**Background**

Many households want their floors vacuumed daily but dislike emptying a small dust bin after every run. We need a robot vacuum with an emptying station. The robot cleans alone, returns to the station, is charged there and has its dust sucked out. The user only throws dust away every few weeks, and should not meet it then.

**Goals**

- The robot's rigid body passes under furniture 110 mm off the floor and through gaps 400 mm wide.
- It finds its way in unlit rooms, with walls up to 5 m away.
- It drives at 0.25 m/s or more and stops at the top of stairs.
- It cleans for at least 45 minutes on a charge.
- It holds at least 0.2 litres of dust. The station holds at least 2 litres.
- The user takes out the main brush, the robot's bin and filter, and the station's dust without tools.

**Constraints**

- Volume: 200,000 sets a year.
- Factory cost: at most 140 euros a set.
- Station, without its cord: at most 300 mm wide, 480 mm deep and 600 mm high. Less floor is better.
- Robot and station together: at most 9.5 kg.
- Supply: European 230 V household sockets, earthed or not. Rated power when emptying is 1,200 W.
- Use: indoors, on hard floors and short-pile rugs, with dust, grit and long hair. One run and one or two emptyings a day.
- Safety: EN 60335-1 and EN 60335-2-2.

---

**What the brief turns into**

I plan on a robot of 3.4 kg within a set of 8.4 kg. Nearly all of its 33 N stands on two driven wheels, about 15.5 N each, with 2 N on a caster. The hard cases are mechanical: getting on to the station, stopping at a stair, and moving hair and dust through two air paths. The 110 mm height limit squeezes everything else.

**Where the tower stands**

The station needs a bag and a mains motor. They could stand behind the docked robot. The column's face then lies 331 mm from the base's front edge, and 480 mm leaves 149 mm. Bag and motor would fit side by side, but the bag's chamber, 121 mm deep, and the tower's two walls alone would make the station 459 mm deep.

I stack them over the robot's tail instead: motor at the bottom, bag above, lid on top. The station is then 272 mm wide, 421 mm deep over its rear screws and 524 mm high. The tower's underside is 168 mm up. The docked turret reaches 120.5 mm, which leaves 47 mm.

A bagless cup would save the bag's running cost, but its user meets the dust. The bag's collar slides out of a holder instead. Its 33 mm hole still needs a shutter, which isn't in the model yet.

**Packing a 350 mm disc**

Darkness rules out a camera, so a laser range finder of 6 m reach turns in a turret. I put it over the fan at the tail. The fan ends at 52 mm, the lidar's base starts at 59.5 mm, and the turret's cap ends at 99.8 mm.

The bin sits in the middle, above and behind the roller. A drawer in the tail would be easier to reach, but the fan and the dock's receivers need that place. The station does the daily emptying, so lifting off a magnetic panel to reach the bin is acceptable.

The wheel wells set the roller's length. On the drive side its gear case ends 1 mm short of the wheel's hood, which leaves 162 mm for a roller centred on the robot. Battery, caster and side brush take the nose.

**Getting dust out through the belly**

The bin has a port in its floor, closed by a rubber flap that suction opens. A lip seal on the base meets the belly around it. From there a duct and a riser of 32 mm bore lead to the bag. Keeping 20 m/s in that bore takes 804 mm² × 20 m/s = 16 l/s, which the motor must show on test. The duct's last 70 × 20 mm slow that to 11 m/s, so it must be narrowed, or grit may settle.

The seal must not be scrubbed away by docking. Two rubber strips, 2 mm thick, carry the wheels high on the way in. The wheels then drop off the strips' ends against chocks, and the belly settles on the lip. Side guides narrow from 8.5 to 0.8 mm of play on each side.

**Wheels that climb the strip**

Climbing the 2 mm strip is a hard regular load, because the strip lies on a ramp of 2.7°. A 35 mm tyre meets its edge at arccos(33/35) = 19.5°, so the lever is 35 mm × sin 22.2° = 13.2 mm and a wheel needs 15.5 N × 13.2 mm = 0.20 N m for a moment. The drive is rated at just that. Its 0.7 N m peak also covers the base's 4 mm front edge, which takes 0.25 N m.

Brushless hub drives would be quieter. The cost aim decides for brushed 370 motors with three moulded spur stages of 12 to 48 teeth, 64 to 1. At 87 rpm the robot runs at 0.32 m/s. At peak torque the last mesh carries 0.7 N m / 19.2 mm = 36 N. Over 6 mm of face at module 0.8, with a form factor of 0.3, that is 25 MPa, which short peaks may reach, as moist nylon yields near 40 MPa.

The gear case is also the swing arm, 60 mm long, with 27° of drop. Its spring pulls 21 N at a 30 mm horn and so gives 10.5 N at the tyre. Two 686 bearings, 13 mm apart, carry the overhung wheel: 15.5 N × 17.5 / 13 = 21 N on the nearer one.

**Roller, side brush and hair**

A brushed 385 motor drives the roller 6.5 to 1, at 1,300 rpm, with 0.06 N m rated and 0.25 N m peak. The roller slips off a square drive at a slant once the guard is pulled off, so it comes out for cleaning without tools. A fixed blade behind a comb cuts some of the hair while the roller turns.

The side brush has a bought gear motor: 0.04 N m at 180 rpm, 0.15 N m peak. The lidar needs only 0.003 N m, so a small motor and a round belt turn it at 600 rpm.

**Stairs and furniture**

Six sensors look down. The nose pair sits 25 mm ahead of the trailing caster wheel. A reaction of 20 ms uses 6 mm at 0.32 m/s. Stopping in the other 19 mm takes 3.4 kg × 2.7 m/s² = 9 N, and tyres with a friction of 0.6 give 19 N.

The bumper moves 4 mm against two springs, which store about 10 mJ. At full speed the robot carries 170 mJ. The bumper is therefore a switch and no buffer, and the robot must slow when its front sensors see something.

**Materials and tools for 200,000 sets**

At this volume nearly every shaped piece is injection moulded.

- Chassis, top frame, base and tower enclose the battery or mains parts, so they are PC-ABS V0.
- The suction motor's capsule is PBT-GF30 V0, for heat.
- Panels, bumper, riser and most roller parts are ABS. The bin is a clear grade.
- The wheels' gear cases are PA6-GF30. Along each train, gears alternate between acetal and PA6.
- Axles and the caster's stem are cold headed, contacts stamped, foam seals die-cut.

Moulding asks for walls mostly of 2 to 2.5 mm, draft, and coves where walls meet. The tower and the base have 3.4 mm. One gear cover carries two cams, so the same mould serves left and right arms.

I buy motors, fans, bearings, sensors, pleated filters, the bag, the charging supply and the battery.

**Power and leads**

Six cells give 21.9 V × 2.8 Ah = 61 Wh. The fan takes 35 W. The brushed drives deliver about 13 W and draw about twice that, and the electronics take up to 8 W, so the total is near 70 W.

Robot leads run beside the bin or close under its front part, so none crosses the well it lifts out of. Wheel leads enter close to the arms' pivots, where they bend least. In the station the mains sockets sit at the top of the relay board and the low-voltage ones at the bottom. Two closed trunks keep the motor's exhaust off the boards.

**Building and opening it**

Arms, roller unit, bumper and lidar are built aside and dropped into the chassis. The main board follows, then the top frame, held by eight screws from below. Battery, roller, guard and side brush go in from underneath. The station's spine closes the tower from behind, and its bottom plate unscrews to clear the duct.

**Check against the brief**

- Furniture height 110 mm: met, 99.8 mm. Gap 400 mm: met, 350 mm without the soft bristles.
- Dark rooms, walls at 5 m: the range finder is rated for 6 m; mapping to be tested.
- Speed: met by gearing, 0.32 m/s against 0.25. Stairs: to be tested.
- 45 minutes: about 50 minutes by the sum above, but 42 once the pack is down to 80%. It needs a larger pack or a weaker fan setting; to be tested.
- Robot's dust: met, about 0.23 litres clear of filter, finger wells and inlet. Station's dust: about 2.1 litres inside the bag as drawn, barely over 2; the usable fill is to be tested, and the bag enlarged if short. Three weeks of two emptyings a day leave 50 ml each.
- No tools: met for roller, bin, robot filter and bag. The side brush has one screw and the exhaust filter's grille has two.
- Station size: met with the lid shut, 272 × 421 × 524 mm. The open lid reaches about 693 mm, so the station needs free space above it when the bag is changed.
- Mass: planned at 8.4 kg against 9.5 kg; not shown until the pieces are summed and weighed.
- 230 V, 1,200 W: met by the bought motor. The two-pin plug needs no earth.
- Daily use: 45 minutes a day is 274 hours a year; the brushed motors need an endurance test.
- EN 60335: to be tested.
- 140 euros: not costed; the parts list must be priced. Brushed motors, moulded gears and the shared gear cover serve it.

Weak spots still open:

- The 22 mm caster and side brush arms 4.5 mm off the floor limit the sills it can cross; rugs are to be tried, and the arms raised if they catch.
- The wheels have no brake but their shorted motors; a failed stair test means a lower speed.
- The wheel-drop switch reports only near the end of the drop; its cam must let go sooner if that is too late.
- The roller has no speed sensor, so a jam shows only as current; the cut-off has to be set with jammed rollers.

design.py (build123d, millimetres) builds the pieces and their assembly, and ends with product, the parts list, where each made piece names the folder of its shop programs. Its other words: bodies: what moves as one, the first standing still; joins: how the copies of a body hold; joints: a tree, each at 0 in the pose drawn; stops: copies that meet at the end of a range; couples: gears, screws, belts and cables; springs: their two ends; cables: drawn only; order: each copy with the way it comes from, and how far; show: about six seconds of the product at work; limbs: a latch, tab or flap that bends as part of its piece; yearly: how many are made in a year; spec: the ratings, loads, sizes and flows of such a product; drives: what moves each axis; tools: tool points with their payload. Part 1 of 4:

FILE: design.py
"""Round lidar robot vacuum, docked tail first on its emptying station."""
import math
from functools import cache

from build123d import *


# ---------------------------------------------------------------- mouldings and screws
DRAFT, CORE_DRAFT = 0.7, 0.55
WALL, FLOOR = 2.0, 2.5
PILOT, CLEAR, BOSS = 2.3, 3.3, 6.5  # for 2.9 mm thread-forming screws
FINE_PILOT, FINE_CLEAR, FINE_BOSS = 1.75, 2.5, 5.0  # for 2.2 mm thread-forming screws
TOWER_TIP, WELL_TIP, WELL_BORE, POST_DRAFT = 7.5, 10.6, 6.8, 1.0
PRESS, PIN_PRESS, PLAY = 0.06, 0.02, 0.25
GATE_ROOM, GATE_WELL = 0.5, 0.6  # left for the stub of a gate: at an edge, and in a face that lies over it
END_ROOM = 0.4  # each way, for the scatter of shrinkage between fits that lie far apart
COVE, SHUT_OFF = 1.0, 3.5  # radius of the inside corners between walls; lean of steel that shuts on steel

# ---------------------------------------------------------------- the robot's skin, with the robot level and its nose toward -y
RADIUS, HEIGHT = 175, 99.8
BELLY, SKIRT, BAND, SEAM, RIM, DECK = 10, 18, 45.5, 71.5, 77.2, 80
BELLY_TOP, BELLY_R = BELLY + FLOOR, 156
PANEL_UNDER = DECK - FLOOR
FRAME_UNDER = PANEL_UNDER - FLOOR
BAND_R, SEAM_R, BAND_IN, SEAM_IN, LIP_R, PANEL_R, FRAME_R = 174.6, 173.7, 171.4, 171.8, 165.4, 164.5, 160
PANEL_SEAM = 62
BUMPER_END, BUMPER_TRAVEL = -5, 4
FRONT_WINDOW = [(-31, 44), (31, 44), (45.5, 64.5), (40.5, SEAM), (-40.5, SEAM), (-45.5, 64.5)]
CHIN = [(-34, 41), (34, 41), (38.5, BAND), (-38.5, BAND)]  # the band dips round the front window
SIDE_WINDOW_AT = 56.5  # degrees off the nose
SIDE_WINDOW = [(-69, 59.5), (23, 59.5), (33, 52.5), (66, 52.5), (76, 61), (77.5, SEAM), (-77, SEAM)]
STRIP_HALF, STRIP_R = 27.5, 160.3
TURRET_Y, TURRET_R, TURRET_SKIRT, TURRET_HOLE = 115, 42, 91.5, 44.3

# ---------------------------------------------------------------- running gear
WHEEL_R, WHEEL_W, TRACK = 35, 18, 230
ARM_LENGTH, ARM_DROP, ARM_X = 60, 27, (TRACK + WHEEL_W) // 2 + 1
ARM_ENDS = (15.5, 22.8)  # radii of the gear case at its pivot and at the axle
ARM_DEPTH, JOURNAL, STUB = 17, 28.8, 8
HORN, HORN_PEG, SPRING_X, SPRING_POST_Y = 30, 4, 135, 29
WELL_X, WELL_Y, HOOD_TOP = (104.5, 146), (-77, 38), 73.5
HOOD_SCREWS = [(96, 30), (154.5, -20), (112, -85.5)]
WHEEL_TEETH, FINE_MODULE, MODULE, SHIFT = (12, 48), 0.6, 0.8, 0.3
STAGE = FINE_MODULE * sum(WHEEL_TEETH) / 2
GEAR_PIN = 2
DROP_CAM, DROP_DWELL = 18, 17  # the cam's radius, and the degrees of drop for which it keeps the switch pressed
DROP_SWITCH, SWITCH_EAR = (142, -ARM_LENGTH - 6.4, WHEEL_R + DROP_CAM + 7.5), 10
CASTER_Y, CASTER_TRAIL, CASTER_R, CASTER_CUP, CASTER_ROOF, STEM = -138, 6, 11, 42, 31, 4

# ---------------------------------------------------------------- cleaning head and air path
ROLLER_Y, ROLLER_R, ROLLER_HALF, CORE_D, CHAMBER_R, CHAMBER_HALF = -20, 20, 81, 25, 21.5, 84
ROLLER_TEETH = (12, 42, 14, 26)
ROLLER_MID = MODULE * sum(ROLLER_TEETH[2:]) / 2
ROLLER_MOTOR = ROLLER_MID + MODULE * sum(ROLLER_TEETH[:2]) / 2
ROLLER_CASE_X, ROLLER_CASE_DEPTH, DRIVE_SQUARE = 88, 11.3, 5.4
SQUARE_GRIP, ROLLER_TILT = (76.5, 78.5), 10.5  # where the square drives; the roller swings down about it to come out
HOUSING_SCREWS = [(s * x, y) for s in (1, -1) for x, y in ((82, -48.5), (82, 8.5))]
ROLLER_CASE_SCREWS = [(94, ROLLER_Y + s * 25) for s in (1, -1)]
LATCHES, LEDGE, CAP_D = [(x, s) for x in (69, -69) for s in (1, -1)], 25.5, 19.8
CUTTER, COMB_PITCH, COMB_GAP, FINGER_ROOM = (-40, 40, -49, -41.2), 5, 2, (68, 88, 15.5, 32)
THROAT = (-32, 32, -19, -3)
BRUSH_AT, BRUSH_REACH, BRUSH_ARMS, CUP_ROOF = (-110, -103), 74, 4, 18
BIN_DEEP, BIN_NOSE, BIN_BOTTOM, BIN_STEP, BIN_TOP = (-62, 62, 7.5, 59), (-45, 45, -32, 20), 17, 50.5, 73
PORT, BIN_STOP = (-30, 30, 26, 42), BIN_DEEP[2] - 0.35
FILTER_WINDOW, BIN_PORT_RIM = (-46, 46, 26, 52), (-35.2, 35.2, 15.8, 48.2)
FAN_Y, FAN_R, FAN_BASE, DUCT_FRONT, DUCT_ROOF = 116, 37, 27, 60.4, 25
FAN_SCREWS = [(-42, 116), (42, 116), (-18, 154)]
OUTLET = (9, 37, 29, 43)

# ---------------------------------------------------------------- lidar, electrics and fixings
LIDAR_BASE, LIDAR_BEARING, BELT_Z, BELT_D, ROTOR_R, PULLEY_X, PULLEY_R = 59.5, 62.5, 72.6, 1.6, 30, 62, 5.4
LIDAR_SCREWS = [(s * 50, y) for s in (1, -1) for y in (96, 136)]
GUARD_ANGLES, GUARD_POSTS_R, FINDER_SEAT, FINDER_SCREWS, LENS_Z = (58, 122, 238, 302), 38, 78, [(21, 9), (-21, 9)], 86
ENCODER_R, ENCODER_AT, ENCODER_TEETH = 26, 205, 15
REAR_WINDOW, RECEIVER_SCREW, RECEIVER_SEAT = (-13, 13, 61, 71), (16.5, 47), 68
BAY, BAY_ROOF = (-77, 77, -111, -53), 34
COVER_SCREWS = [(72, -102), (-72, -62)]
MAIN_BOARD, BOARD_T, BOARD_Z = (-84, 84, -113, -46), 1.6, 45
BOARD_SCREWS = [(s * 58, y) for s in (1, -1) for y in (-98, -61)]
KEY_BOARD, KEY_BOARD_Z = (-36, 36, -154, -126), 66.4
KEY_SCREWS, KEYS = [(31, -133), (-31, -133)], [(15, -138), (-15, -138)]
FRAME_SCREWS = [(s * x, y) for s in (1, -1) for x, y in ((66, -122.5), (157.5, 14), (84, 58), (108, 105))]
FRAME_SEAT = 63
PANEL_SCREWS, PANEL_CLEAR = [(s * x, y) for s in (1, -1) for x, y in ((124, 80), (74, 136))], 2.8
MAGNETS, MAGNET_CUP = [(s * x, y) for s in (1, -1) for x, y in ((84, -104), (88, 36))], 8.9
FRAME_GATE = (0, -50)
GUIDE_X, GUIDE_Y, TAB_END, SPRING_SEAT, FLAG_X, BARRIER_Y = 43, -151, -140, -120, 53, -137
KEEPER_AT, TONGUE = (152.3, -8), (159.5, 171.5, -15, BUMPER_END - 0.1)
CLIFFS = [(s * x, y, 90 + s * a, lift) for s in (1, -1) for x, y, a, lift in ((24, -157, -16, 7.5), (86, -136, 122, 3), (133, 60, 90, 0))]  # place, the way its ear points, and how far it is raised
CLIFF_EAR, CLIFF_SEAT, BARRIER_SEAT, BARRIER_EAR = 12, 21, 23, 9
BARRIER_SCREW = (FLAG_X, BARRIER_Y + BARRIER_EAR)
RANGE_ANGLES = (36, -36, -75)
PADS, PAD_SEAT, PAD_W, PAD_T, PAD_SCREW = [(75, 112), (-75, 112)], 20, 14, 0.5, 17.5
MAGNET_D, MAGNET_T, BIN_MAGNETS, BATTERY_PLUG = 6, 3, [(53, 17), (-53, 17)], (71.5, -77)
SWITCH_AT, SWITCH_SEAT, SPEAKER_AT, SPEAKER_D = (-112, 80), 15.5, (112, 80), 28

# ---------------------------------------------------------------- the station, in the product's frame
TILT = 4  # the docked robot stands nose down, wheels on the ramp and caster on the floor
BASE_HALF, BASE_FRONT, RAMP, FEET, PLATFORM = 136, -128, 2.7, 1, 27
TOWER_HALF, TOWER_FRONT, TOWER_SEAM, TOWER_BACK, TOWER_UNDER, TOWER_TOP = 73.5, 80, 206, 288, 168, 524
TOWER_CORNER, TOWER_BOW, SKIN, TOWER_DRAFT, UNDER_DRAFT = 22, 3, 3.4, 0.6, 1
SLIT = (3, 465, 493)
BEACON_WINDOW = (-63, 63, 70, 89)
RISER_Y, RISER_D, INLET_Z = 235, 36, 465
BAG_ROOM, BAG_FLOOR, BAG_TOP = (-65, 65, 97, 212), 310, 514
MOTOR_Y, MOTOR_D, MOTOR_Z, CAPSULE_R, CAPSULE_Z = 154, 90, (185, 300), 50, (175.5, 303)
EAR_X, SHELL_SCREW_Z, CAPSULE_SCREW_Z, SPINE_SCREW_Z = 60.5, (185, 290), (203, 273), (222, 254)
CHAMBER_SCREWS = [(sx * 47, MOTOR_Y + sy * 37) for sx in (1, -1) for sy in (1, -1)]
COLUMN_X, COLUMN_SCREW_Z, TOP_SCREW, TOP_SEAT = 56, (45, 150), (38, 484), 223
REAR_SCREW, REAR_SEAT = (12, 37), 281
HINGE_Y, HINGE_Z, HINGE_X, LID_OPEN, LID_MAGNETS = 259, 518, 38, 97, [(32, 89), (-32, 89)]
EXHAUST, EXHAUST_FACE, MOTOR_LEAD, GROMMET_D = (23, 40, 230, 284), 53.5, (20, 210), 7  # one outlet each side of the riser
FILTER_BOX, EXHAUST_T, PLENUM, GRILLE_SCREWS = (-48, 48, 226, 300), 12, 6, [(0, 221), (0, 305)]
STATION_PORT, HUMP, MAT_END = (-35, 35, 22, 48), 5.6, 4
SKID_TOP, SKID_SLOPE, GUIDE_MOUTH, GUIDE_HIGH, WHEEL_PLAY, CHOCK_SLOPE = BELLY - 0.4, 25, (132.5, -30), 6, 0.8, 30
TRACK_STRIP, TRACK_T = (99, 127, -96, -12.7), 2
PLATE_SCREWS = [(s * x, y) for s in (1, -1) for x, y in ((42.5, 32), (65, 115), (65, 175), (30, 266))]
LID_SWITCH, LAMP_Y, BEACON_Y, BAR_PITCH = (18, 228), 89, 213.6, 48
LID_TAIL, WELL_R, WELL_RIM_Y, DRAIN = 22.6, 24.2, 268, 6
COLLAR, COLLAR_T, SPOUT_OUT, BAG_SENSOR, PRESSURE_PORT = (-30, 30, -30, 40), 2.5, 1, (-24, 442), (24, 345)
MOTOR_FILTER, MOTOR_FILTER_T, FILTER_RIBS, GRID_HIGH, BAG_RIBS = (-52, 52, 110, 198), 5, 3, 5.5, 430
SUPPLY_Z, RELAY_Z, RELAY_BOARD, CARD_Y, CORD_AT = 95, 185, (-44, 44, -30, 30), 278, (-32, 44)
CARD_SCREWS = [(sx * 34, sz * 22) for sx in (1, -1) for sz in (1, -1)]
FOOT_SPOTS = [(s * x, y) for s in (1, -1) for x, y in ((118, -108), (115, 0), (56, 266))]
CONTACT_FOOT, CONTACT_W, CONTACT_T = (72, 14.5), 8, 0.3


# ================================================================ sketch and feature helpers
def sin(a): return math.sin(math.radians(a))
def cos(a): return math.cos(math.radians(a))
def tan(a): return math.tan(math.radians(a))
def polar(r, a, at=(0, 0)): return at[0] + r * cos(a), at[1] + r * sin(a)
def grown(box, by): return box[0] - by, box[1] + by, box[2] - by, box[3] + by
def cut(*solids): add(list(solids), mode=Mode.SUBTRACT)
def join(*solids): add(list(solids))


def outline(points, r=0.0):
    """A face through corners (x, y) or (x, y, radius)."""
    corners, arcs = [Vector(*p[:2]) for p in points], []
    for k, here in enumerate(corners):
        radius = points[k][2] if len(points[k]) > 2 else r
        back, on = (corners[k - 1] - here).normalized(), (corners[(k + 1) % len(corners)] - here).normalized()
        half = back.get_angle(on) / 2
        arcs.append((here + back * (radius / tan(half)), here + (back + on).normalized() * (radius / sin(half) - radius), here + on * (radius / tan(half))))
    edges = []
    for (a, b, c), following in zip(arcs, arcs[1:] + arcs[:1]):
        edges += [Edge.make_three_point_arc(a, b, c)] if (a - c).length > 1e-6 else []
        edges += [Edge.make_line(c, following[0])] if (c - following[0]).length > 1e-6 else []
    return Face(Wire(edges))


def hull(*circles):
    """The face round circles (x, y, radius), given anticlockwise."""
    ways = [math.degrees(math.atan2(b[1] - a[1], b[0] - a[0]) - math.acos((a[2] - b[2]) / math.dist(a[:2], b[:2]))) for a, b in zip(circles, circles[1:] + circles[:1])]
    edges = []
    for k, (c, following) in enumerate(zip(circles, circles[1:] + circles[:1])):
        start, turn = ways[k - 1], (ways[k] - ways[k - 1]) % 360
        edges += [Edge.make_three_point_arc(*(polar(c[2], start + turn * f, c) for f in (0, 0.5, 1))), Edge.make_line(polar(c[2], ways[k], c), polar(following[2], ways[k], following))]
    return Face(Wire(edges))


def prism(face, z0, z1, draft=DRAFT):
    """A face, true to size at z0, extruded to z1; it narrows on the way, or widens with a negative draft."""
    solid = Solid.extrude(Pos(0, 0, z0) * face, (0, 0, z1 - z0))
    sides = [f for f in solid.faces() if abs(f.normal_at().Z) < 0.5]
    return solid.draft(sides, Plane((0, 0, z0), z_dir=(0, 0, z1 - z0)), draft) if draft else solid


def pad(x0, x1, y0, y1, z0, z1, r=0.0, draft=DRAFT):
    return prism(outline([(x0, y0), (x1, y0), (x1, y1), (x0, y1)], r), z0, z1, draft)


def block(x0, x1, y0, y1, z0, z1, r=0.0):
    return pad(x0, x1, y0, y1, z0, z1, r, 0)


def edges_at(shape, z):
    return [e for e in shape.edges() if all(abs((e @ t).Z - z) < 1e-4 for t in (0, 0.3, 1))]


def rounded(solid, z, r=COVE):
    """The solid with the rim of its end at z rounded."""
    return solid.fillet(r, edges_at(solid, z))


def roofed(solid, r=COVE):
    return rounded(solid, max(v.Z for v in solid.vertices()), r)


def blended(a, b, r=COVE):
    """Two solids in one, with a cove where they meet."""
    both = a + b
    return both.fillet(r, new_edges(a, b, combined=both))


def footed(solid, floor, under):
    """The solid on a patch of the floor that it stands on, with a cove round its foot."""
    box = solid.bounding_box()
    return blended(solid, block(*grown((box.min.X, box.max.X, box.min.Y, box.max.Y), COVE + 0.5), under, floor))


def oblong(x, y, d, z0, z1, draft=0.0, room=END_ROOM):
    """A round drawn out along x, by so much each way."""
    return prism(hull((x - room, y, d / 2), (x + room, y, d / 2)), z0, z1, draft)


def turned(points, x=0.0, y=0.0, r=0.0):
    """A section (radius, z) revolved about the upright through x, y."""
    return Pos(x, y) * Solid.revolve(Plane.XZ * outline(points, r), 360, Axis.Z)


def post(x, y, d, z0, z1, draft=DRAFT):
    """A round post, d across at z0, that narrows toward z1."""
    return turned([(0, z0), (d / 2, z0), (d / 2 - abs(z1 - z0) * tan(draft), z1), (0, z1)], x, y)


def rod(x, y, d, z0, z1):
    return Pos(x, y, min(z0, z1)) * Solid.make_cylinder(d / 2, abs(z1 - z0))


def seat(x, y, d, mouth, floor, draft=0.0, lead=0.3):
    """A bore with a lead-in at its mouth; with draft it narrows toward its floor."""
    way = math.copysign(1, floor - mouth)
    return turned([(0, mouth), (d / 2 + lead, mouth), (d / 2, mouth + way * lead), (d / 2 - abs(floor - mouth) * tan(draft), floor), (0, floor)], x, y)


def tube(d0, d1, z0, z1):
    return turned([(d0 / 2, z0), (d1 / 2, z0), (d1 / 2, z1), (d0 / 2, z1)])


def rib(a, b, tip, root, t=1.3):
    """A rib from a to b, t thick at its tip."""
    return Pos(*a) * Rot(0, 0, math.degrees(math.atan2(b[1] - a[1], b[0] - a[0]))) * pad(0, math.dist(a, b), -t / 2, t / 2, tip, root, 0, -0.55)


def hexagon(af):
    return outline([polar(af / 2 / cos(30), 60 * k) for k in range(6)])


def bosses(spots, root, tip, d=BOSS, pilot=PILOT):
    """Screw bosses on a wall's face at root, cored down to it."""
    join(*(post(x, y, d, tip, root - math.copysign(0.5, tip - root), -DRAFT) for x, y in spots))
    cut(*(seat(x, y, pilot + 0.05, tip, root, CORE_DRAFT) for x, y in spots))


def towers(spots, back, tip, root=None):
    """Tall screw bosses, cored from the wall's back face."""
    way = math.copysign(1, tip - back)
    join(*(post(x, y, TOWER_TIP, tip, root or back + way, -POST_DRAFT) for x, y in spots))
    cut(*(post(x, y, 4, tip - way * 10.5, back - way, -POST_DRAFT) for x, y in spots), *(seat(x, y, PILOT, tip, tip - way * 9) for x, y in spots))


def wells(spots, back, tip, root=None):
    """Hollow posts that take a screw's head, open at the wall's back face."""
    way = math.copysign(1, tip - back)
    join(*(post(x, y, WELL_TIP, tip, root or back + way, -POST_DRAFT) for x, y in spots))
    cut(*(post(x, y, WELL_BORE, tip - way * FLOOR, back - way, -POST_DRAFT) for x, y in spots), *(rod(x, y, CLEAR, tip - way * 3, tip) for x, y in spots))


def gear(module, teeth, z0, z1, phase=0.0):
    """Involute spur teeth, 20 degrees; pinions are shifted out and wheels in. A tooth's middle lies at phase."""
    shift, pitch = SHIFT if teeth < 17 else -SHIFT, module * teeth / 2
    base, root, tip = pitch * cos(20), pitch + module * (shift - 1.25), pitch + module * (shift + 0.95)
    roll = lambda r: tan(a := math.degrees(math.acos(min(base / r, 1)))) - math.radians(a)
    half = lambda r: math.degrees(module * (math.pi / 2 + 2 * shift * tan(20) - 0.09) / 2 / pitch + roll(pitch) - roll(r))
    radii = [root, (root + tip) / 2 if root > base else pitch, tip]
    edges = []
    for k in range(teeth):
        mid = phase + 360 * k / teeth
        up, down = [polar(r, mid - half(r)) for r in radii], [polar(r, mid + half(r)) for r in radii[::-1]]
        edges += [Edge.make_three_point_arc(*up), Edge.make_line(up[2], down[0]), Edge.make_three_point_arc(*down), Edge.make_line(down[2], polar(root, mid + 360 / teeth - half(root)))]
    return prism(Face(Wire(edges)), z0, z1, 0)


def bent_strip(legs, bends, t, r, width):
    """A strip along +y with its underside on z = 0: straight legs, and bends between them that fold up if positive."""
    at, way, under, over = Vector(0, 0), 0, [], []
    step = lambda length, a: Vector(*polar(length, a))
    for leg, bend in zip(legs, [*bends, 0]):
        for side, edges in ((-t / 2, under), (t / 2, over)):
            edges.append(Edge.make_line(at + step(side, way + 90), at + step(leg, way) + step(side, way + 90)))
        at += step(leg, way)
        if bend:
            reach = math.copysign(r + t / 2, bend)
            centre = at + step(reach, way + 90)
            for side, edges in ((-t / 2, under), (t / 2, over)):
                edges.append(Edge.make_three_point_arc(*(centre - step(reach - side, way + 90 + bend * f) for f in (0, 0.5, 1))))
            way += bend
            at = centre - step(reach, way + 90)
    ends = [Edge.make_line(under[0] @ 0, over[0] @ 0), Edge.make_line(under[-1] @ 1, over[-1] @ 1)]
    return Pos(0, 0, t / 2) * (Plane.YZ * prism(Face(Wire(under + over + ends)), -width / 2, width / 2, 0))


# ================================================================ the robot's skin
def ahead_of(y, z0, z1):
    """All that lies ahead of y, its face drafted from z0 toward z1."""
    return pad(-200, 200, -200, y, z0, z1)


def behind(y, z0, z1):
    return pad(-200, 200, y, 200, z0, z1)


def through_rim(points, angle=0.0, r=0.0, inner=140, draft=0.0):
    """A shape (across, height) pushed out through the rim at an angle off the nose."""
    return Rot(0, 0, angle) * (Plane.XZ * prism(outline(points, r), inner, 230, draft))


def side_outline(side, points=SIDE_WINDOW):
    return [(side * u, z) for u, z in points]


def opened(points):
    """A window's outline, run out through the band's top."""
    return [*points[:-2], (points[-2][0], SEAM + 3), (points[-1][0], SEAM + 3)]


def band_ring(inner, outer):
    """A ring along the band, so far off its inner and its outer face."""
    lean_in, lean_out = (SEAM_IN - BAND_IN) / (SEAM - BAND), (SEAM_R - BAND_R) / (SEAM - BAND)
    low, high = 40 - BAND, SEAM + 1 - BAND
    return turned([(BAND_IN + inner + lean_in * low, 40), (BAND_R + outer + lean_out * low, 40), (BAND_R + outer + lean_out * high, SEAM + 1), (BAND_IN + inner + lean_in * high, SEAM + 1)])


def make_bumper():
    bottom, top = SKIRT + 0.3, SKIRT + 0.3 + FLOOR
    with BuildPart() as bumper:
        add(turned([(170.6, bottom), (RADIUS - 1.2, bottom), (RADIUS, bottom + 1.2), (BAND_R - 0.2, BAND), (172.6, BAND), (172.3, top), (170.6, top)]))
        add(ahead_of(BUMPER_END, bottom, BAND + 1), mode=Mode.INTERSECT)
        cut(through_rim([(CHIN[0][0] - 0.1, CHIN[0][1] - 0.1), (CHIN[1][0] + 0.1, CHIN[1][1] - 0.1), (CHIN[2][0] + 1.1, BAND + 1), (CHIN[3][0] - 1.1, BAND + 1)]))
        for s in (1, -1):  # guide tabs with a slot, a tongue for the spring and a flag for the light barrier
            x = s * GUIDE_X
            join(block(x - 11.5, x + 11.5, -175, TAB_END, bottom, top) & rod(0, 0, 343, bottom, top), block(x - 1.6, x + 1.6, TAB_END - 1, TAB_END + 13, bottom, top, 0.8))
            join(rib((s * FLAG_X, TAB_END - 10), (s * FLAG_X, TAB_END - 0.3), 29, top - 0.5))
            half = BOSS / 2 + PLAY
            cut(block(x - half, x + half, GUIDE_Y - BUMPER_TRAVEL - BOSS / 2 - 0.05, GUIDE_Y + BOSS / 2 + 0.05, bottom, top, BOSS / 2))
            join(block(*sided(TONGUE, s), bottom, top))  # carries the bumper's end between a rail and a keeper
    return bumper.part


def make_bumper_keeper():
    """Its inner edge lies along the wheel well, which keeps it from turning."""
    with BuildPart() as keeper:
        add(block(-3.7, 12.2, -6.5, 6.5, 0, FLOOR, 1))
        cut(rod(0, 0, CLEAR, 0, FLOOR))
    return keeper.part


def band_shelf(top):
    """Stiffens the band under the window, and fades out beside it"""
    chin, inner, outer = CHIN[0][1], BAND_IN - 6, BAND_IN + 0.9
    lean = (top - chin) * tan(1)
    return turned([(inner, chin), (outer, chin), (outer + lean, top), (inner - lean, top)]) & pad(-90, 90, -200, -152, chin, top, 0, -1)


def make_bumper_band():
    chin = CHIN[0][1]
    with BuildPart() as band:
        add(turned([(BAND_IN, chin), (BAND_R - 0.1, chin), (BAND_R, BAND), (SEAM_R, SEAM), (SEAM_IN, SEAM), (BAND_IN, BAND)]))
        add(ahead_of(BUMPER_END, BAND - 2, SEAM + 1) + ahead_of(-100, chin, BAND), mode=Mode.INTERSECT)
        cut((tube(345, 360, chin - 1, BAND) + tube(300, 360, chin - 1, BAND - 2)) - through_rim(CHIN))  # leaves a tongue for the bumper
        cut(front_opening(), *(through_rim(side_outline(s, opened(SIDE_WINDOW)), s * SIDE_WINDOW_AT) for s in (1, -1)))
        join(band_shelf(BAND - 1.6))
    return band.part


def front_opening(draft=0.0):
    return through_rim([(*p, 3) for p in FRONT_WINDOW[:3]] + [(39, SEAM + 2.1), (-39, SEAM + 2.1), (*FRONT_WINDOW[5], 3)], inner=163, draft=draft)


def rim_room():
    return turned([(0, SEAM - 2), (170.4, SEAM - 2), (170.3, RIM - 3), (169.3, RIM - WALL), (0, RIM - WALL)])


def make_bumper_rim():
    with BuildPart() as rim:
        add(turned([(LIP_R, SEAM - 2), (SEAM_IN - 0.1, SEAM - 2), (SEAM_IN - 0.1, SEAM), (SEAM_R - 0.3, SEAM), (SEAM_R - 0.5, RIM, 3), (LIP_R, RIM)]))
        cut(rim_room())
        add(ahead_of(BUMPER_END, SEAM - 2, RIM + 1), mode=Mode.INTERSECT)
    return rim.part


def window(opening, ears):
    """A dark pane that fills an opening of the band, with ears glued behind the band."""
    with BuildPart() as pane:
        add(band_ring(-1.2, -0.4) & opening)
        join(*((band_ring(-1.2, -1) - band_ring(0, 1)) & through_rim(ear) for ear in ears))
        cut(tube(300, 360, SEAM - GATE_ROOM, SEAM + 5), tube(300, 2 * SEAM_IN, SEAM - 2.1, SEAM + 5))
    return pane.part


def make_front_window():
    with BuildPart() as pane:
        add(window(front_opening(DRAFT), [[(s * 30, 48), (s * 49, 48), (s * 49, 68), (s * 30, 68)] for s in (1, -1)]))
        cut(band_ring(2, 1) & through_rim([(-28, 56.2), (28, 56.2), (28, 57.8), (-28, 57.8)], r=0.7))  # the sensor bar's line
    return pane.part


def side_window(side):
    """Drawn on the nose; it stands turned to its side."""
    ear = side_outline(side, [(-80, 56.5), (20, 56.5), (30, 49.5), (80, 49.5), (80, 68), (-80, 68)])
    return window(through_rim(side_outline(side, opened(SIDE_WINDOW))), [ear])


def make_left_window():
    return side_window(1)


def make_right_window():
    return side_window(-1)


def frame_room(flare=0.0):
    return turned([(0, BAND + 0.2), (BAND_R - 2.3 + flare, BAND + 0.2), (SEAM_R - 2.5, FRAME_UNDER, 1.5), (0, FRAME_UNDER)])


def bin_plan(by):
    """The bin's T-shaped plan, grown by so much."""
    (x0, x1, y0, y1), (n0, n1, front, _) = grown(BIN_DEEP, by), grown(BIN_NOSE, by)
    notch = 1 if by >= 0 else 0.2
    return outline([(n0, front), (n1, front), (n1, y0, notch), (x1, y0), (x1, y1), (x0, y1), (x0, y0), (n0, y0, notch)], 5 + by)


def rear_opening(by=0.0, inner=168):
    x0, x1, z0, z1 = grown(REAR_WINDOW, by)
    return through_rim([(x0, z0), (x1, z0), (x1, z1), (x0, z1)], 180, 2 + by, inner)


def make_rear_window():
    with BuildPart() as pane:  # before the beacon receivers
        add(rear_opening(-0.05, 171) & turned([(0, BAND), (BAND_R - 0.2, BAND), (SEAM_R - 0.6, PANEL_UNDER), (0, PANEL_UNDER)]))
    return pane.part


def make_top_frame():
    with BuildPart() as frame:
        add(turned([(0, BAND + 0.2), (BAND_R, BAND + 0.2), (SEAM_R - 0.4, PANEL_UNDER, 3), (0, PANEL_UNDER)]) & behind(0, BAND, DECK))
        cut(frame_room(), rear_opening())
        with BuildSketch(Plane.XY.offset(FRAME_UNDER)):
            Circle(FRAME_R)
        extrude(amount=FLOOR)
        # all that follows lies under the panels
        join(*(rod(0, BUMPER_TRAVEL, 2 * LIP_R - 0.1, FRAME_UNDER, PANEL_UNDER) & block(x - 8, x + 8, -180, -140, FRAME_UNDER, PANEL_UNDER) for x in (GUIDE_X, -GUIDE_X)))  # stop the bumper's rim when its tabs stop
        join(*(rib(a, b, FRAME_UNDER - 6, FRAME_UNDER + 0.5) for a, b in (((-75, -118), (75, -118)), ((-60, -38.5), (44, -38.5)), ((112, 50), (160, 50)), ((-160, 50), (-112, 50)))))
        join(*(post(x, y, 13, FRAME_UNDER - 5.5, FRAME_UNDER + 0.5, -DRAFT) for x, y in MAGNETS), *(post(x, y, 9.5, 68, FRAME_UNDER + 0.5, -DRAFT) for x, y in PANEL_SCREWS[1::2]))
        cut(*(turned([(0, 71.2), (3.05, 71.2), (3.05, 74.2), (MAGNET_CUP / 2 + END_ROOM, 74.2), (MAGNET_CUP / 2 + END_ROOM + 0.1, DECK), (0, DECK)], x, y) for x, y in MAGNETS))
        cut(*(turned([(0, 67), (PANEL_CLEAR / 2, 67), (PANEL_CLEAR / 2, 70), (2.8, 70), (2.95, DECK), (0, DECK)], x, y) for x, y in PANEL_SCREWS[1::2]))
        for x, y in PANEL_SCREWS[::2]:  # the near pair of bosses locates the rear panel; the far pair stands in slots
            join(oblong(x, y, 9.5, 68, FRAME_UNDER + 0.5, -DRAFT))
            cut(oblong(x, y, 5.6, 70, DECK, -DRAFT), oblong(x, y, FINE_CLEAR, 67, 70))
        bosses(FRAME_SCREWS, FRAME_UNDER, FRAME_SEAT)
        bosses(KEY_SCREWS, FRAME_UNDER, KEY_BOARD_Z + BOARD_T, FINE_BOSS, FINE_PILOT)
        with BuildSketch(Plane.XY.offset(FRAME_UNDER)):
            add(bin_plan(0.6))
            with Locations((0, TURRET_Y)):
                Circle(TURRET_HOLE)
            with Locations((0, -152)):
                SlotOverall(2 * STRIP_HALF, 6)
            with Locations(KEYS):  # over the touch keys
                Circle(7)
        extrude(amount=FLOOR, mode=Mode.SUBTRACT)
    return frame.part


def panel_disc():
    return turned([(0, PANEL_UNDER), (PANEL_R, PANEL_UNDER), (PANEL_R, DECK, 1.6), (0, DECK)])


def strip_body(by):
    bar = (panel_disc() if not by else rod(0, 0, 340, PANEL_UNDER, DECK)) - rod(0, 0, 2 * (STRIP_R - by), PANEL_UNDER, DECK)
    flange = rod(0, 0, 2 * STRIP_R + 2, PANEL_UNDER, PANEL_UNDER + 1.2)
    return (bar + flange) & block(-STRIP_HALF - by, STRIP_HALF + by, -180, -148 + by, PANEL_UNDER, DECK)


def make_front_panel():
    with BuildPart() as panel:
        add(panel_disc() & block(-180, 180, -180, PANEL_SEAM - 0.35, PANEL_UNDER, DECK))
        cut(strip_body(0.1))
        cut(post(*FRAME_GATE, 14, PANEL_UNDER, PANEL_UNDER + GATE_WELL, 72))  # a dimple clears the stub of the frame's sprue
        with BuildSketch(Plane.XY.offset(PANEL_UNDER)):  # magnet cups, which also locate the panel
            with Locations(MAGNETS):
                Circle(MAGNET_CUP / 2)
                Circle(3.05, mode=Mode.SUBTRACT)
        extrude(amount=-3)
    return panel.part


def make_light_strip():
    with BuildPart() as strip:
        add(strip_body(0))
    return strip.part


def make_rear_panel():
    with BuildPart() as panel:
        add(panel_disc() & block(-180, 180, PANEL_SEAM + 0.35, 180, PANEL_UNDER, DECK))
        cut(rod(0, TURRET_Y, 2 * TURRET_HOLE, PANEL_UNDER, DECK))
        bosses(PANEL_SCREWS, PANEL_UNDER, 70, FINE_BOSS, FINE_PILOT)
    return panel.part


# ================================================================ chassis
def sided(box, s):
    return (*sorted((s * box[0], s * box[1])), *box[2:])


def across(x0, x1, y, z, d):
    """A round bar along x."""
    return Plane.YZ * rod(y, z, d, x0, x1)


def along(y0, y1, x, z, d):
    """A round bar along y."""
    return Plane.XZ * rod(x, z, d, -y0, -y1)


def dish(inset=0.0):
    """What lies above the belly, or above a face so far inside it."""
    return turned([(0, BELLY + inset), (BELLY_R - inset / 5, BELLY + inset), (173.5 - inset / 5, 16.3 + inset), (173.5, 90), (0, 90)])


def make_chassis():
    axle = WHEEL_R
    inside = dish(1)
    with BuildPart() as chassis:
        add(turned([(0, BELLY), (BELLY_R, BELLY), (173.5, 16.3), (RADIUS, SKIRT), (BAND_R - 0.2, BAND), (172.5, BAND), (172.1, 18.5, 1.25), (BELLY_R - 0.5, BELLY_TOP), (0, BELLY_TOP)]))
        cut(pad(-200, 200, -200, 0, BELLY, BAND + 1, 0, -DRAFT) - rod(0, 0, 340, 0, 50))  # the bumper takes the front half of the wall
        cut(*(pad(x - 1.6, x + 1.6, 160, 180, 27, BAND + 1, 0, -DRAFT) for x in range(OUTLET[0] - 4, OUTLET[1] + 5, 6)))  # exhaust slots
        # raised rooms: battery bay, caster cup, brush cup, switch recess, wheel wells
        sx, sy = SWITCH_AT
        raised = [pad(*grown(BAY, 2.2), BAY_ROOF + FLOOR, BELLY, 6, -DRAFT), post(0, CASTER_Y, CASTER_CUP + 4.4, CASTER_ROOF + FLOOR, BELLY, -DRAFT), post(*BRUSH_AT, 30, CUP_ROOF + FLOOR, BELLY, -DRAFT)]
        raised += [pad(sx - 14.5, sx + 14.5, sy - 11.5, sy + 11.5, SWITCH_SEAT + WALL, BELLY, 4, -DRAFT)]
        raised += [pad(*grown(sided(FINGER_ROOM, s), WALL), BELLY + 7 + WALL, BELLY, 5, -DRAFT) for s in (1, -1)]  # under the guard's pull tabs
        raised = [roofed(r, WALL) for r in raised] + [pad(*grown(sided(WELL_X + WELL_Y, s), 2.2), axle, BELLY, 4, -0.55) for s in (1, -1)]
        join(*(footed(r, BELLY_TOP, BELLY) & inside for r in raised), post(*SPEAKER_AT, SPEAKER_D + 3.4, BELLY_TOP + 3, BELLY + 1, -DRAFT))
        cut(*map(roofed, (pad(*BAY, BAY_ROOF, BELLY - 1, 3.8, -DRAFT), post(0, CASTER_Y, CASTER_CUP, CASTER_ROOF, BELLY - 1, -DRAFT), post(*BRUSH_AT, 26, CUP_ROOF, BELLY - 1, -DRAFT))))
        cut(roofed(pad(sx - 12.5, sx + 12.5, sy - 9.5, sy + 9.5, SWITCH_SEAT, BELLY - 1, 2, -DRAFT)), rod(*SPEAKER_AT, SPEAKER_D + 0.2, BELLY_TOP, BELLY_TOP + 3))
        cut(*(pad(*sided(WELL_X + WELL_Y, s), axle, BELLY, 1.8, 0.55) & dish(FLOOR) for s in (1, -1)))
        join(post(0, CASTER_Y, 8.5, CASTER_ROOF + 10, CASTER_ROOF + 1, -DRAFT))
        # ribs: stiffeners, the bin's rests and the stops that keep it on its rear seal, the bumper's rails and spring pockets, the duct's locators
        ribs = []
        for s in (1, -1):
            x = s * GUIDE_X
            ribs += [rib((s * 52, 14), (s * 52, 54), BIN_BOTTOM, BELLY + 1), rib((s * 63.2, BIN_STOP), (s * 63.2, 52), 34, BELLY + 1), rib((s * 48, BIN_STOP), (s * 63.6, BIN_STOP), 40, BELLY + 1), rib((s * 63.2, 22), (s * 103, 22), 24, BELLY + 1), rib((s * 63.2, 46), (s * 166, 46), 24, BELLY + 1)]
            ribs += [rib((x + k, -162), (x + k, TAB_END - 1), SKIRT + 0.2, BELLY + 1) for k in (-7, 7)]
            ribs += [rib((s * (KEEPER_AT[0] + 2), KEEPER_AT[1]), (s * 169, KEEPER_AT[1]), SKIRT + 0.2, BELLY + 1, 1.8), rib((s * (WELL_X[1] + 1), KEEPER_AT[1]), (s * (KEEPER_AT[0] - 2), KEEPER_AT[1]), SKIRT + 2.6, BELLY + 1, 3)]
            ribs += [rib((x + k, TAB_END + BUMPER_TRAVEL + 6), (x + k, BAY[2] - 1), 22.6, BELLY + 1) for k in (-4.1, 4.1)] + [rib((x - 4, SPRING_SEAT + 0.9), (x + 4, SPRING_SEAT + 0.9), 22.6, BELLY + 1, 1.8)]
            ribs += [rib((s * 27, 84), (s * 27, 108), BELLY_TOP + 2.5, BELLY + 1), rib((s * 52, 62), (s * 52, 74), BELLY_TOP + 2.5, BELLY + 1), rib((s * 78, -98), (s * 96, -98), 20, BELLY + 1)]
            ribs += [rib(polar(148, 90 + s * a), polar(173, 90 + s * a), 26, BELLY + 1) for a in (24, 35, 45.8)]
        front_wall = turned([(162.4, BELLY), (165, BELLY), (164.6, BAND - 1), (162.8, BAND - 1)]) & ahead_of(-30, BELLY, BAND)
        ribs.append(front_wall - pad(-110, 110, -180, -100, BAND, BELLY) - post(*BRUSH_AT, 44, BAND, BELLY) - pad(-180, 180, -90, -56, BAND, BELLY))
        ribs.append(block(*grown(BIN_PORT_RIM, 1.4), BELLY + 1, BELLY_TOP + 2.8, 2.6) - block(*BIN_PORT_RIM, BELLY, BIN_BOTTOM, 1.2))  # backs the bin's seal against the station's suction
        ribs += [post(*polar(CLIFF_EAR, a, (x, y)), BOSS, CLIFF_SEAT + lift, BELLY + 1, -DRAFT) for x, y, a, lift in CLIFFS]
        join(*(r & inside for r in ribs))
        cut(*(seat(*polar(CLIFF_EAR, a, (x, y)), PILOT + 0.05, CLIFF_SEAT + lift, BELLY_TOP + min(lift, 3), CORE_DRAFT) for x, y, a, lift in CLIFFS))
        for x, y, a, _ in CLIFFS[1::3]:  # lugs that guard the front cliff windows
            out = math.degrees(math.atan2(y, x))
            join(*(rib(polar(-4, out, polar(k, a, (x, y))), polar(6, out, polar(k, a, (x, y))), BELLY + 0.6, 16, 2.2) - dish(1.2) for k in (7.6, -7.6)))
        # posts and bosses
        hood = [(s * x, y) for s in (1, -1) for x, y in HOOD_SCREWS]
        spring_posts = [(s * SPRING_X, SPRING_POST_Y) for s in (1, -1)]
        towers(hood, BELLY, axle, BELLY_TOP)
        towers(LIDAR_SCREWS, BELLY, LIDAR_BASE)
        towers(FAN_SCREWS, BELLY, FAN_BASE + 6)
        wells(FRAME_SCREWS, BELLY, FRAME_SEAT, BELLY_TOP)
        join(*(post(x, y, 7.5, axle + HORN - 3.6, BELLY + 1, -POST_DRAFT) for x, y in spring_posts), *(post(x, y, HORN_PEG, axle + HORN - 3.6, HOOD_TOP - 0.3) for x, y in spring_posts))
        cut(*(post(x, y, 4, axle + HORN - 6, BELLY - 1, -POST_DRAFT) for x, y in spring_posts))
        bosses(HOUSING_SCREWS + ROLLER_CASE_SCREWS, BELLY_TOP, ROLLER_R)
        bosses([(x, y + PAD_SCREW) for x, y in PADS], BELLY_TOP, PAD_SEAT)
        bosses([(s * x, y) for s in (1, -1) for x, y in ((GUIDE_X, GUIDE_Y), KEEPER_AT)], BELLY_TOP, SKIRT + 3.1)
        bosses([(s * BARRIER_SCREW[0], BARRIER_SCREW[1]) for s in (1, -1)], BELLY_TOP, BARRIER_SEAT, FINE_BOSS, FINE_PILOT)
        bosses(COVER_SCREWS, BAY_ROOF, BELLY + 5)
        bosses(BOARD_SCREWS, BAY_ROOF + FLOOR, BOARD_Z)
        # openings
        holes = [block(-CHAMBER_HALF, CHAMBER_HALF, ROLLER_Y - CHAMBER_R, ROLLER_Y + CHAMBER_R, 5, BELLY_TOP), block(-91, 101.8, ROLLER_Y - 10.3, ROLLER_Y + 10.3, 5, BELLY_TOP), block(87.5, 101.8, ROLLER_Y - 13.5, ROLLER_Y + 13.5, 5, BELLY_TOP + COVE)]
        holes += [block(x - 5.5, x + 5.5, *sorted((ROLLER_Y + s * (LEDGE - 1), ROLLER_Y + s * (LEDGE + 2.7))), 5, BELLY_TOP) for x, s in LATCHES]
        holes += [block(*STATION_PORT, 5, BELLY_TOP, 3), block(sx - 9.5, sx + 9.5, sy - 6.35, sy + 6.35, BELLY, 20), rod(0, CASTER_Y, STEM + 0.3, CASTER_ROOF - 1, CASTER_ROOF + 11), Pos(*BATTERY_PLUG) * block(-4, 4, -7, 7, BAY_ROOF - 1, 40, 2)]
        holes += [rod(*BRUSH_AT, 8, BELLY, 25), *(rod(BRUSH_AT[0] + k, BRUSH_AT[1], CLEAR, BELLY, 25) for k in (8.5, -8.5))]
        holes += [Pos(x, y) * Rot(0, 0, a) * block(-6, 6, -3, 3, 5, 17, 1.5) for x, y, a, _ in CLIFFS] + [roofed(pad(*sided(FINGER_ROOM, s), BELLY + 7, BELLY - 1, 3, -DRAFT)) for s in (1, -1)]
        holes += [block(x - PAD_W / 2 - 0.3, x + PAD_W / 2 + 0.3, y - 11.3, y + 11.3, 5, BELLY_TOP) for x, y in PADS]
        holes += [rod(*polar(r, a, SPEAKER_AT), 2.5, 5, BELLY_TOP) for r, a in [(0, 0), *((7, 60 * k) for k in range(6))]]
        for s in (1, -1):
            holes += [prism(outline([(s * x, y) for x, y in ((105, -62), (124.2, -62), (124.2, -75), (145.4, -75), (145.4, 24), (125.2, 24), (125.2, 37.3), (105, 37.3))], 1.5), 5, 18.5, 0)]
            holes += [across(s * 100, s * 106, -ARM_LENGTH, axle, JOURNAL + 0.4), across(s * 145, s * 151, -ARM_LENGTH, axle, STUB + 0.4)]
        cut(*holes)
    return chassis.part


def make_battery_cover():
    with BuildPart() as cover:
        add(block(*grown(BAY, 0.05), BELLY, BELLY + WALL, 3.8))
        join(*(post(x, y, 9.4, BELLY + 1, BELLY + 5) for x, y in COVER_SCREWS), *(rib((-60, y), (60, y), BELLY + 3.5, BELLY + 1) for y in (-100, -82, -64)))
        cut(*(post(x, y, 6.4, BELLY, BELLY + 3) for x, y in COVER_SCREWS), *(rod(x, y, CLEAR, BELLY, BELLY + 5) for x, y in COVER_SCREWS))
    return cover.part


PAD_LEGS, PAD_BENDS = [20, PAD_SEAT - BELLY - 1.5, 11], [90, -90]


def make_charging_pad():
    with BuildPart() as contact:
        add(bent_strip(PAD_LEGS, PAD_BENDS, PAD_T, PAD_T, PAD_W))
        cut(rod(0, 10 + PAD_SCREW, CLEAR, 5, 15))
    return contact.part


# ================================================================ drive wheels
# An arm lies along x from its pivot to the axle; z points outboard from the gear case's inner face.
GEAR_SPOTS = [(STAGE, 0), (2 * STAGE, 0)]
CASE_SCREWS = [(-12, 0), (42, 17.7), (42, -17.7)]
PLANES = ((2.5, 6), (6.5, 10), (10.5, 16.5))  # where the three stages mesh
BEARING_SEATS, COVER_SEAT = (-8, 5), ARM_DEPTH + 1.2


def arm_plan(inset=0.0):
    return hull((0, 0, ARM_ENDS[0] - inset), (ARM_LENGTH, 0, ARM_ENDS[1] - inset))


def make_left_gear_case():
    with BuildPart() as case:
        add(prism(arm_plan(), ARM_DEPTH, 0))
        join(prism(outline([(-3.5, 10), (3.5, 10), (3.5, HORN + 3.5, 3.45), (-3.5, HORN + 3.5, 3.45)]), 4.5, 0), post(0, HORN, HORN_PEG, 4, 13.5))
        cut(rounded(prism(arm_plan(1.8), ARM_DEPTH, WALL), WALL))
        join(turned([(11, 0), (11, 1), (15.2, 1), (15.2, 0), (15, -20.2), (JOURNAL / 2, -20.2), (JOURNAL / 2 - 0.05, -24), (12.7, -24), (12.46, 0, 0.9)]))  # sleeve round the motor, and the inner pivot
        join(turned([(0, -8), (8.4, -8), (8.6, 0, COVE), (10, 0), (10, WALL), (8.6, WALL, COVE), (8.4, 10), (0, 10)], ARM_LENGTH))
        join(post(*GEAR_SPOTS[0], 5, 1, PLANES[0][0] - 0.2), post(*GEAR_SPOTS[1], 5, 1, PLANES[1][0] - 0.2), *(post(x, y, 5, 1, -1.2) for x, y in GEAR_SPOTS))
        bosses(CASE_SCREWS, WALL, ARM_DEPTH, FINE_BOSS, FINE_PILOT)
        cut(seat(ARM_LENGTH, 0, 13 - PRESS, -8, -3), seat(ARM_LENGTH, 0, 13 - PRESS, 10, 5), turned([(0, -3), (5.7, -3), (5.55, 1), (5.7, 5), (0, 5)], ARM_LENGTH))  # seats for 686 bearings
        cut(*(seat(*spot, GEAR_PIN - PIN_PRESS, plane[0] - 0.2, 0) for spot, plane in zip(GEAR_SPOTS, PLANES)), rod(0, 0, 6.6, 0, WALL), *(rod(0, y, 3.2, 0, WALL) for y in (8.5, -8.5)))  # face of a 370 motor
    return case.part


def make_right_gear_case():
    with BuildPart() as case:
        add(make_left_gear_case().mirror(Plane.XZ))
    return case.part


def drop_cam(side):
    """Holds the switch pressed while the wheel works, and lets it go in the last fifth of the drop."""
    dwell = [polar(DROP_CAM, side * a) for a in (80, 90, 90 + DROP_DWELL)]
    flanks = Wire.make_polygon([dwell[2], polar(ARM_ENDS[0] - 0.5, side * (93 + ARM_DROP)), polar(ARM_ENDS[0], side * 55), dwell[0]], close=False)
    return Face(Wire([Edge.make_three_point_arc(*dwell), *flanks.edges()]))


def make_gear_cover():
    top = ARM_DEPTH + WALL
    with BuildPart() as cover:
        add([prism(face, ARM_DEPTH, top, 0) for face in (arm_plan(), drop_cam(1), drop_cam(-1))])  # one cam for the left arm, one for the right
        join(post(*GEAR_SPOTS[0], 5, ARM_DEPTH + 0.5, PLANES[1][1] + 0.4), post(0, 0, 12, top - 0.5, top + 1.7), post(0, 0, STUB, top, top + 4.6))
        join(*(block(x0, x1, y0, y1, ARM_DEPTH - 1.5, ARM_DEPTH) for x0, x1, y0, y1 in ((-1.5, 1.5, 12, 13.2), (-1.5, 1.5, -13.2, -12))))  # locating lips
        cut(*(rod(x, y, GEAR_PIN + 0.1, 8, 18.1) for x, y in GEAR_SPOTS), *(rod(x, y, FINE_CLEAR, 10, 25) + rod(x, y, 4.5, COVER_SEAT, 25) for x, y in CASE_SCREWS), post(0, 0, 4.4, ARM_DEPTH, top + 2.8))
    return cover.part


def pinion(module, bore, z0, z1):
    with BuildPart() as part:
        add(gear(module, WHEEL_TEETH[0], z0, z1))
        cut(seat(0, 0, bore - PRESS, z0, z1))
    return part.part

def cluster(wheel, small, wheel_z, small_z):
    """A wheel and a pinion in one, each (module, teeth), that run on a pin. The wheel has a gap toward its driver, the pinion a tooth toward its follower."""
    with BuildPart() as part:
        add(gear(*wheel, *wheel_z, 180 / wheel[1]))
        join(gear(*small, *small_z))
        face = wheel_z[0] if small_z[1] > wheel_z[1] else wheel_z[1] - 1.4
        cut(tube(6, wheel[0] * (wheel[1] - 3.1) - 3.6, face, face + 1.4), rod(0, 0, GEAR_PIN + 0.2, 0, 20))
    return part.part


def make_wheel_pinion():
    return pinion(FINE_MODULE, 2, PLANES[0][0] - 0.2, PLANES[0][1] + 0.2)


def make_first_gear():
    return cluster((FINE_MODULE, WHEEL_TEETH[1]), (FINE_MODULE, WHEEL_TEETH[0]), PLANES[0], (PLANES[0][1], PLANES[1][1] + 0.2))


def make_second_gear():
    return cluster((FINE_MODULE, WHEEL_TEETH[1]), (MODULE, WHEEL_TEETH[0]), PLANES[1], (PLANES[1][1], ARM_DEPTH - 0.25))


AXLE_HEAD, AXLE_AF, AXLE_END = (13.5, 16.5), 8, -18.5
AXLE_SEAT = 5.6  # the knurled end, slim enough to pass through the bearings
AXLE_SHANK = [(0, AXLE_END), (2.3, AXLE_END), (AXLE_SEAT / 2, AXLE_END + 0.8), (AXLE_SEAT / 2, BEARING_SEATS[0]), (3, BEARING_SEATS[0] + 0.6), (3, AXLE_HEAD[0])]


def make_axle_gear():
    z0, z1 = PLANES[2]
    with BuildPart() as part:
        add(gear(MODULE, WHEEL_TEETH[1], z0, z1, 180 / WHEEL_TEETH[1]))
        join(rod(0, 0, 8, z0 - 0.5, z0))
        cut(tube(13, 31.6, z0, z0 + 1.8), tube(13, 31.6, z1 - 1.8, z1), prism(hexagon(AXLE_AF), *AXLE_HEAD, 0), rod(0, 0, 6 - PRESS, 0, 20))
    return part.part


def make_axle():
    with BuildPart() as axle:
        add(turned([*AXLE_SHANK, (0, AXLE_HEAD[0])]))
        with BuildSketch(Plane.XY.offset(AXLE_HEAD[0])):
            add(hexagon(AXLE_AF))
        extrude(amount=AXLE_HEAD[1] - AXLE_HEAD[0])
    return axle.part


TYRE_Z, TYRE_IN, TREADS = (-1 - WHEEL_W, -1), 30, 22


def make_wheel():
    z0, z1 = TYRE_Z
    with BuildPart() as wheel:
        add(turned([(0, z0), (TYRE_IN + 0.1, z0), (TYRE_IN - 0.1, z1), (TYRE_IN - 2, z1), (TYRE_IN - 2.3, z0 + 2.2, COVE), (5.6, z0 + 2.2, COVE), (5.5, -8.6), (4, -8.6), (4, BEARING_SEATS[0]), (0, BEARING_SEATS[0])]))
        join(*(rib(polar(4.5, 60 * k), polar(TYRE_IN - 1.5, 60 * k), -10, z0 + 1) for k in range(6)))
        cut(rod(0, 0, AXLE_SEAT - PRESS, z0, z0 + 6), seat(0, 0, AXLE_SEAT + 0.04, BEARING_SEATS[0], z0 + 6, CORE_DRAFT))
    return wheel.part


def make_tyre():
    z0, z1 = TYRE_Z
    with BuildPart() as tyre:
        add(turned([(TYRE_IN + 0.1, z0), (WHEEL_R, z0, 1), (WHEEL_R, z1, 1), (TYRE_IN - 0.1, z1)]))
        cut(*(Rot(0, 0, 180 * (k + 0.5) / TREADS) * block(WHEEL_R - 1.8, WHEEL_R + 1, -1.6, 1.6, (z0 + z1) / 2, (z0 - 1, z1 + 1)[k % 2]) for k in range(2 * TREADS)))
    return tyre.part


def hood_notches():
    return [across(100, 107, -ARM_LENGTH, WHEEL_R, JOURNAL + 0.4), across(143, 151, -ARM_LENGTH, WHEEL_R, STUB + 0.4)]


def hood_wire_hole():
    return along(-110, -74, DROP_SWITCH[0], 65, 4)


def make_left_wheel_hood():
    roof = HOOD_TOP - WALL
    stop_y = -ARM_LENGTH + HORN * sin(ARM_DROP) + 3.55
    with BuildPart() as hood:
        add(pad(*grown(WELL_X + WELL_Y, 2.2), WHEEL_R, HOOD_TOP, 4))
        fillet(hood.faces().sort_by(Axis.Z)[-1].edges(), 2)
        for x, y in HOOD_SCREWS:
            join(prism(hull((x, y, 4), (min(max(x, WELL_X[0] + 4), WELL_X[1] - 4), max(y, WELL_Y[0] + 4), 5)), WHEEL_R, WHEEL_R + FLOOR, 0))
        cut(roofed(pad(*WELL_X, *WELL_Y, WHEEL_R, roof, 1.8)), *hood_notches(), hood_wire_hole())
        join(rib((ARM_X + 2.4, stop_y), (ARM_X + 2.4, 8), WHEEL_R + ARM_ENDS[1] - 0.15, roof + 0.5, 2))  # stops the arm both ways
        bosses([(DROP_SWITCH[0], DROP_SWITCH[1] + SWITCH_EAR)], roof, DROP_SWITCH[2], FINE_BOSS, FINE_PILOT)
        cut(*(rod(x, y, CLEAR, WHEEL_R, WHEEL_R + FLOOR) for x, y in HOOD_SCREWS), rod(SPRING_X, SPRING_POST_Y, HORN_PEG + 0.1, roof, HOOD_TOP))
    return hood.part


def make_right_wheel_hood():
    with BuildPart() as hood:
        add(make_left_wheel_hood().mirror(Plane.YZ))
    return hood.part


# Each presses its tyre down with 11 N, a little less than the robot's weight on it.
ARM_SPRING = dict(wire=1, outer=7, active_coils=50, free_length=62, fitted_length=ARM_LENGTH + SPRING_POST_Y - HORN_PEG, ends="hooks")
BUMPER_SPRING = dict(wire=0.45, outer=6, active_coils=14, free_length=25, fitted_length=SPRING_SEAT - TAB_END, ends="closed")


def coil(spring):
    """The envelope of the coil as fitted, hooks included"""
    with BuildPart() as part:
        with BuildSketch():
            Circle(spring["outer"] / 2)
            Circle(spring["outer"] / 2 - spring["wire"], mode=Mode.SUBTRACT)
        extrude(amount=spring["fitted_length"])
    return part.part


def make_arm_spring():
    return coil(ARM_SPRING)


def make_bumper_spring():
    return coil(BUMPER_SPRING)


# ================================================================ caster
FORK_TOP, STEM_HEAD, STEM_GROOVE = 26, (22.4, 23.6), CASTER_ROOF + 10.2


def make_caster_fork():
    with BuildPart() as fork:
        add(turned([(0, 23.6), (17.3, 23.6, 2), (17.6, 14), (19.6, 14), (19.3, FORK_TOP, 4), (4.4, FORK_TOP), (4.3, CASTER_ROOF), (0, CASTER_ROOF)]))
        for s in (1, -1):
            join(pad(*sided((7.5, 9.9, -CASTER_TRAIL - 5, -CASTER_TRAIL + 5), s), 6.5, 24.5, 0, -0.55))
        cut(rod(0, 0, STEM - PRESS, 20, 35), across(-12, 12, -CASTER_TRAIL, CASTER_R, 3 - PRESS))
    return fork.part


def make_caster_wheel():
    half = [(1.6, 7.2), (3.4, 7.2), (3.5, 1), (7.6, 1), (7.8, 6.8), (9.6, 6.8), (CASTER_R, 1.5)]
    with BuildPart() as wheel:
        add(turned([*half, *((r, -z) for r, z in half[::-1])]))
    return wheel.part


def make_caster_stem():
    top = STEM_GROOVE + 2
    with BuildPart() as stem:
        add(turned([(0, STEM_HEAD[0]), (3.3, STEM_HEAD[0]), (3.3, STEM_HEAD[1]), (STEM / 2, STEM_HEAD[1]), (STEM / 2, top - 0.4), (STEM / 2 - 0.3, top), (0, top)]))
        cut(tube(3.2, 6, STEM_GROOVE, STEM_GROOVE + 0.65))  # for a DIN 6799 3.2 clip
    return stem.part


# ================================================================ roller and its drive
def arch(half, z0, x0, x1, lean, corner=None):
    """A round-topped shape about the roller's axis, along x; its legs lean in toward z0, or out if lean is negative. With a corner radius, its rear quarter is drawn out square."""
    foot, top = half - (ROLLER_R - z0) * tan(lean), ROLLER_R + half
    rear, front = (ROLLER_Y + half, ROLLER_R), (ROLLER_Y - half, ROLLER_R)
    edges = list(Wire.make_polygon([front, (ROLLER_Y - foot, z0), (ROLLER_Y + foot, z0), rear], close=False).edges())
    if corner:
        turn = [polar(corner, a, (rear[0] - corner - half * tan(DRAFT), top - corner)) for a in (0, 45, 90)]
        edges += [Edge.make_line(rear, turn[0]), Edge.make_three_point_arc(*turn), Edge.make_line(turn[2], (ROLLER_Y, top)), Edge.make_three_point_arc((ROLLER_Y, top), polar(half, 135, (ROLLER_Y, ROLLER_R)), front)]
    else:
        edges.append(Edge.make_three_point_arc(rear, (ROLLER_Y, top), front))
    return Plane.YZ * prism(Face(Wire(edges)), x0, x1, 0)


def housing_notch():
    return arch(CAP_D / 2 + 0.15, BELLY, -90, 90, -DRAFT)


def make_roller_housing():
    """The square corner behind the roller is the channel that leads dirt from its ends to the throat."""
    top = BIN_STEP - 2.1
    chamber = (arch(CHAMBER_R, BELLY, -90, 90, -DRAFT, 3) & pad(-CHAMBER_HALF, CHAMBER_HALF, -60, 20, BELLY, 50)).solid()
    chamber = chamber.fillet(COVE, [e for e in chamber.edges() if abs(e.center().X) > CHAMBER_HALF - 2 and e.center().Z > BELLY + 1])
    with BuildPart() as housing:
        ends = pad(-CHAMBER_HALF - WALL, CHAMBER_HALF + WALL, -60, 20, ROLLER_R, 50) + pad(-CHAMBER_HALF - WALL, CHAMBER_HALF + WALL, -60, 20, ROLLER_R, BELLY_TOP)
        add(arch(CHAMBER_R + WALL, BELLY_TOP, -90, 90, DRAFT, 3 + WALL) & ends)
        join(pad(*grown(THROAT, 3.2), top, 26, 5, -DRAFT) & block(-40, 40, -30, ROLLER_Y + CHAMBER_R + 1.9, 20, 60), block(-CHAMBER_HALF, CHAMBER_HALF, ROLLER_Y - LEDGE, ROLLER_Y + LEDGE, ROLLER_R, ROLLER_R + FLOOR))
        join(*(block(x - 3.6, x + 3.6, min(y - 3.6, ROLLER_Y), max(y + 3.6, ROLLER_Y), ROLLER_R, ROLLER_R + FLOOR, 3.5) for x, y in HOUSING_SCREWS))
        cut(chamber, housing_notch(), pad(*THROAT, top, 22, 2, -DRAFT))
        cut(*(rod(x, y, CLEAR, 15, 25) for x, y in HOUSING_SCREWS))
    return housing.part


# The roller's pieces lie along z, which is the robot's x.
PLUG_IN, TUBE_HALF, TUBE_WALL, PILE = 12, ROLLER_HALF - 1.5, 2, ROLLER_R + 0.5 - CORE_D / 2  # the pile presses 0.5 into the floor


def make_roller_tube():
    with BuildPart() as core:
        with BuildSketch():
            Circle(CORE_D / 2)
            Circle(CORE_D / 2 - TUBE_WALL, mode=Mode.SUBTRACT)
        extrude(amount=TUBE_HALF, both=True)
    return core.part


PILE_ROWS, PILE_TURN, PILE_LENGTH = 4, 40, TUBE_HALF - 0.5
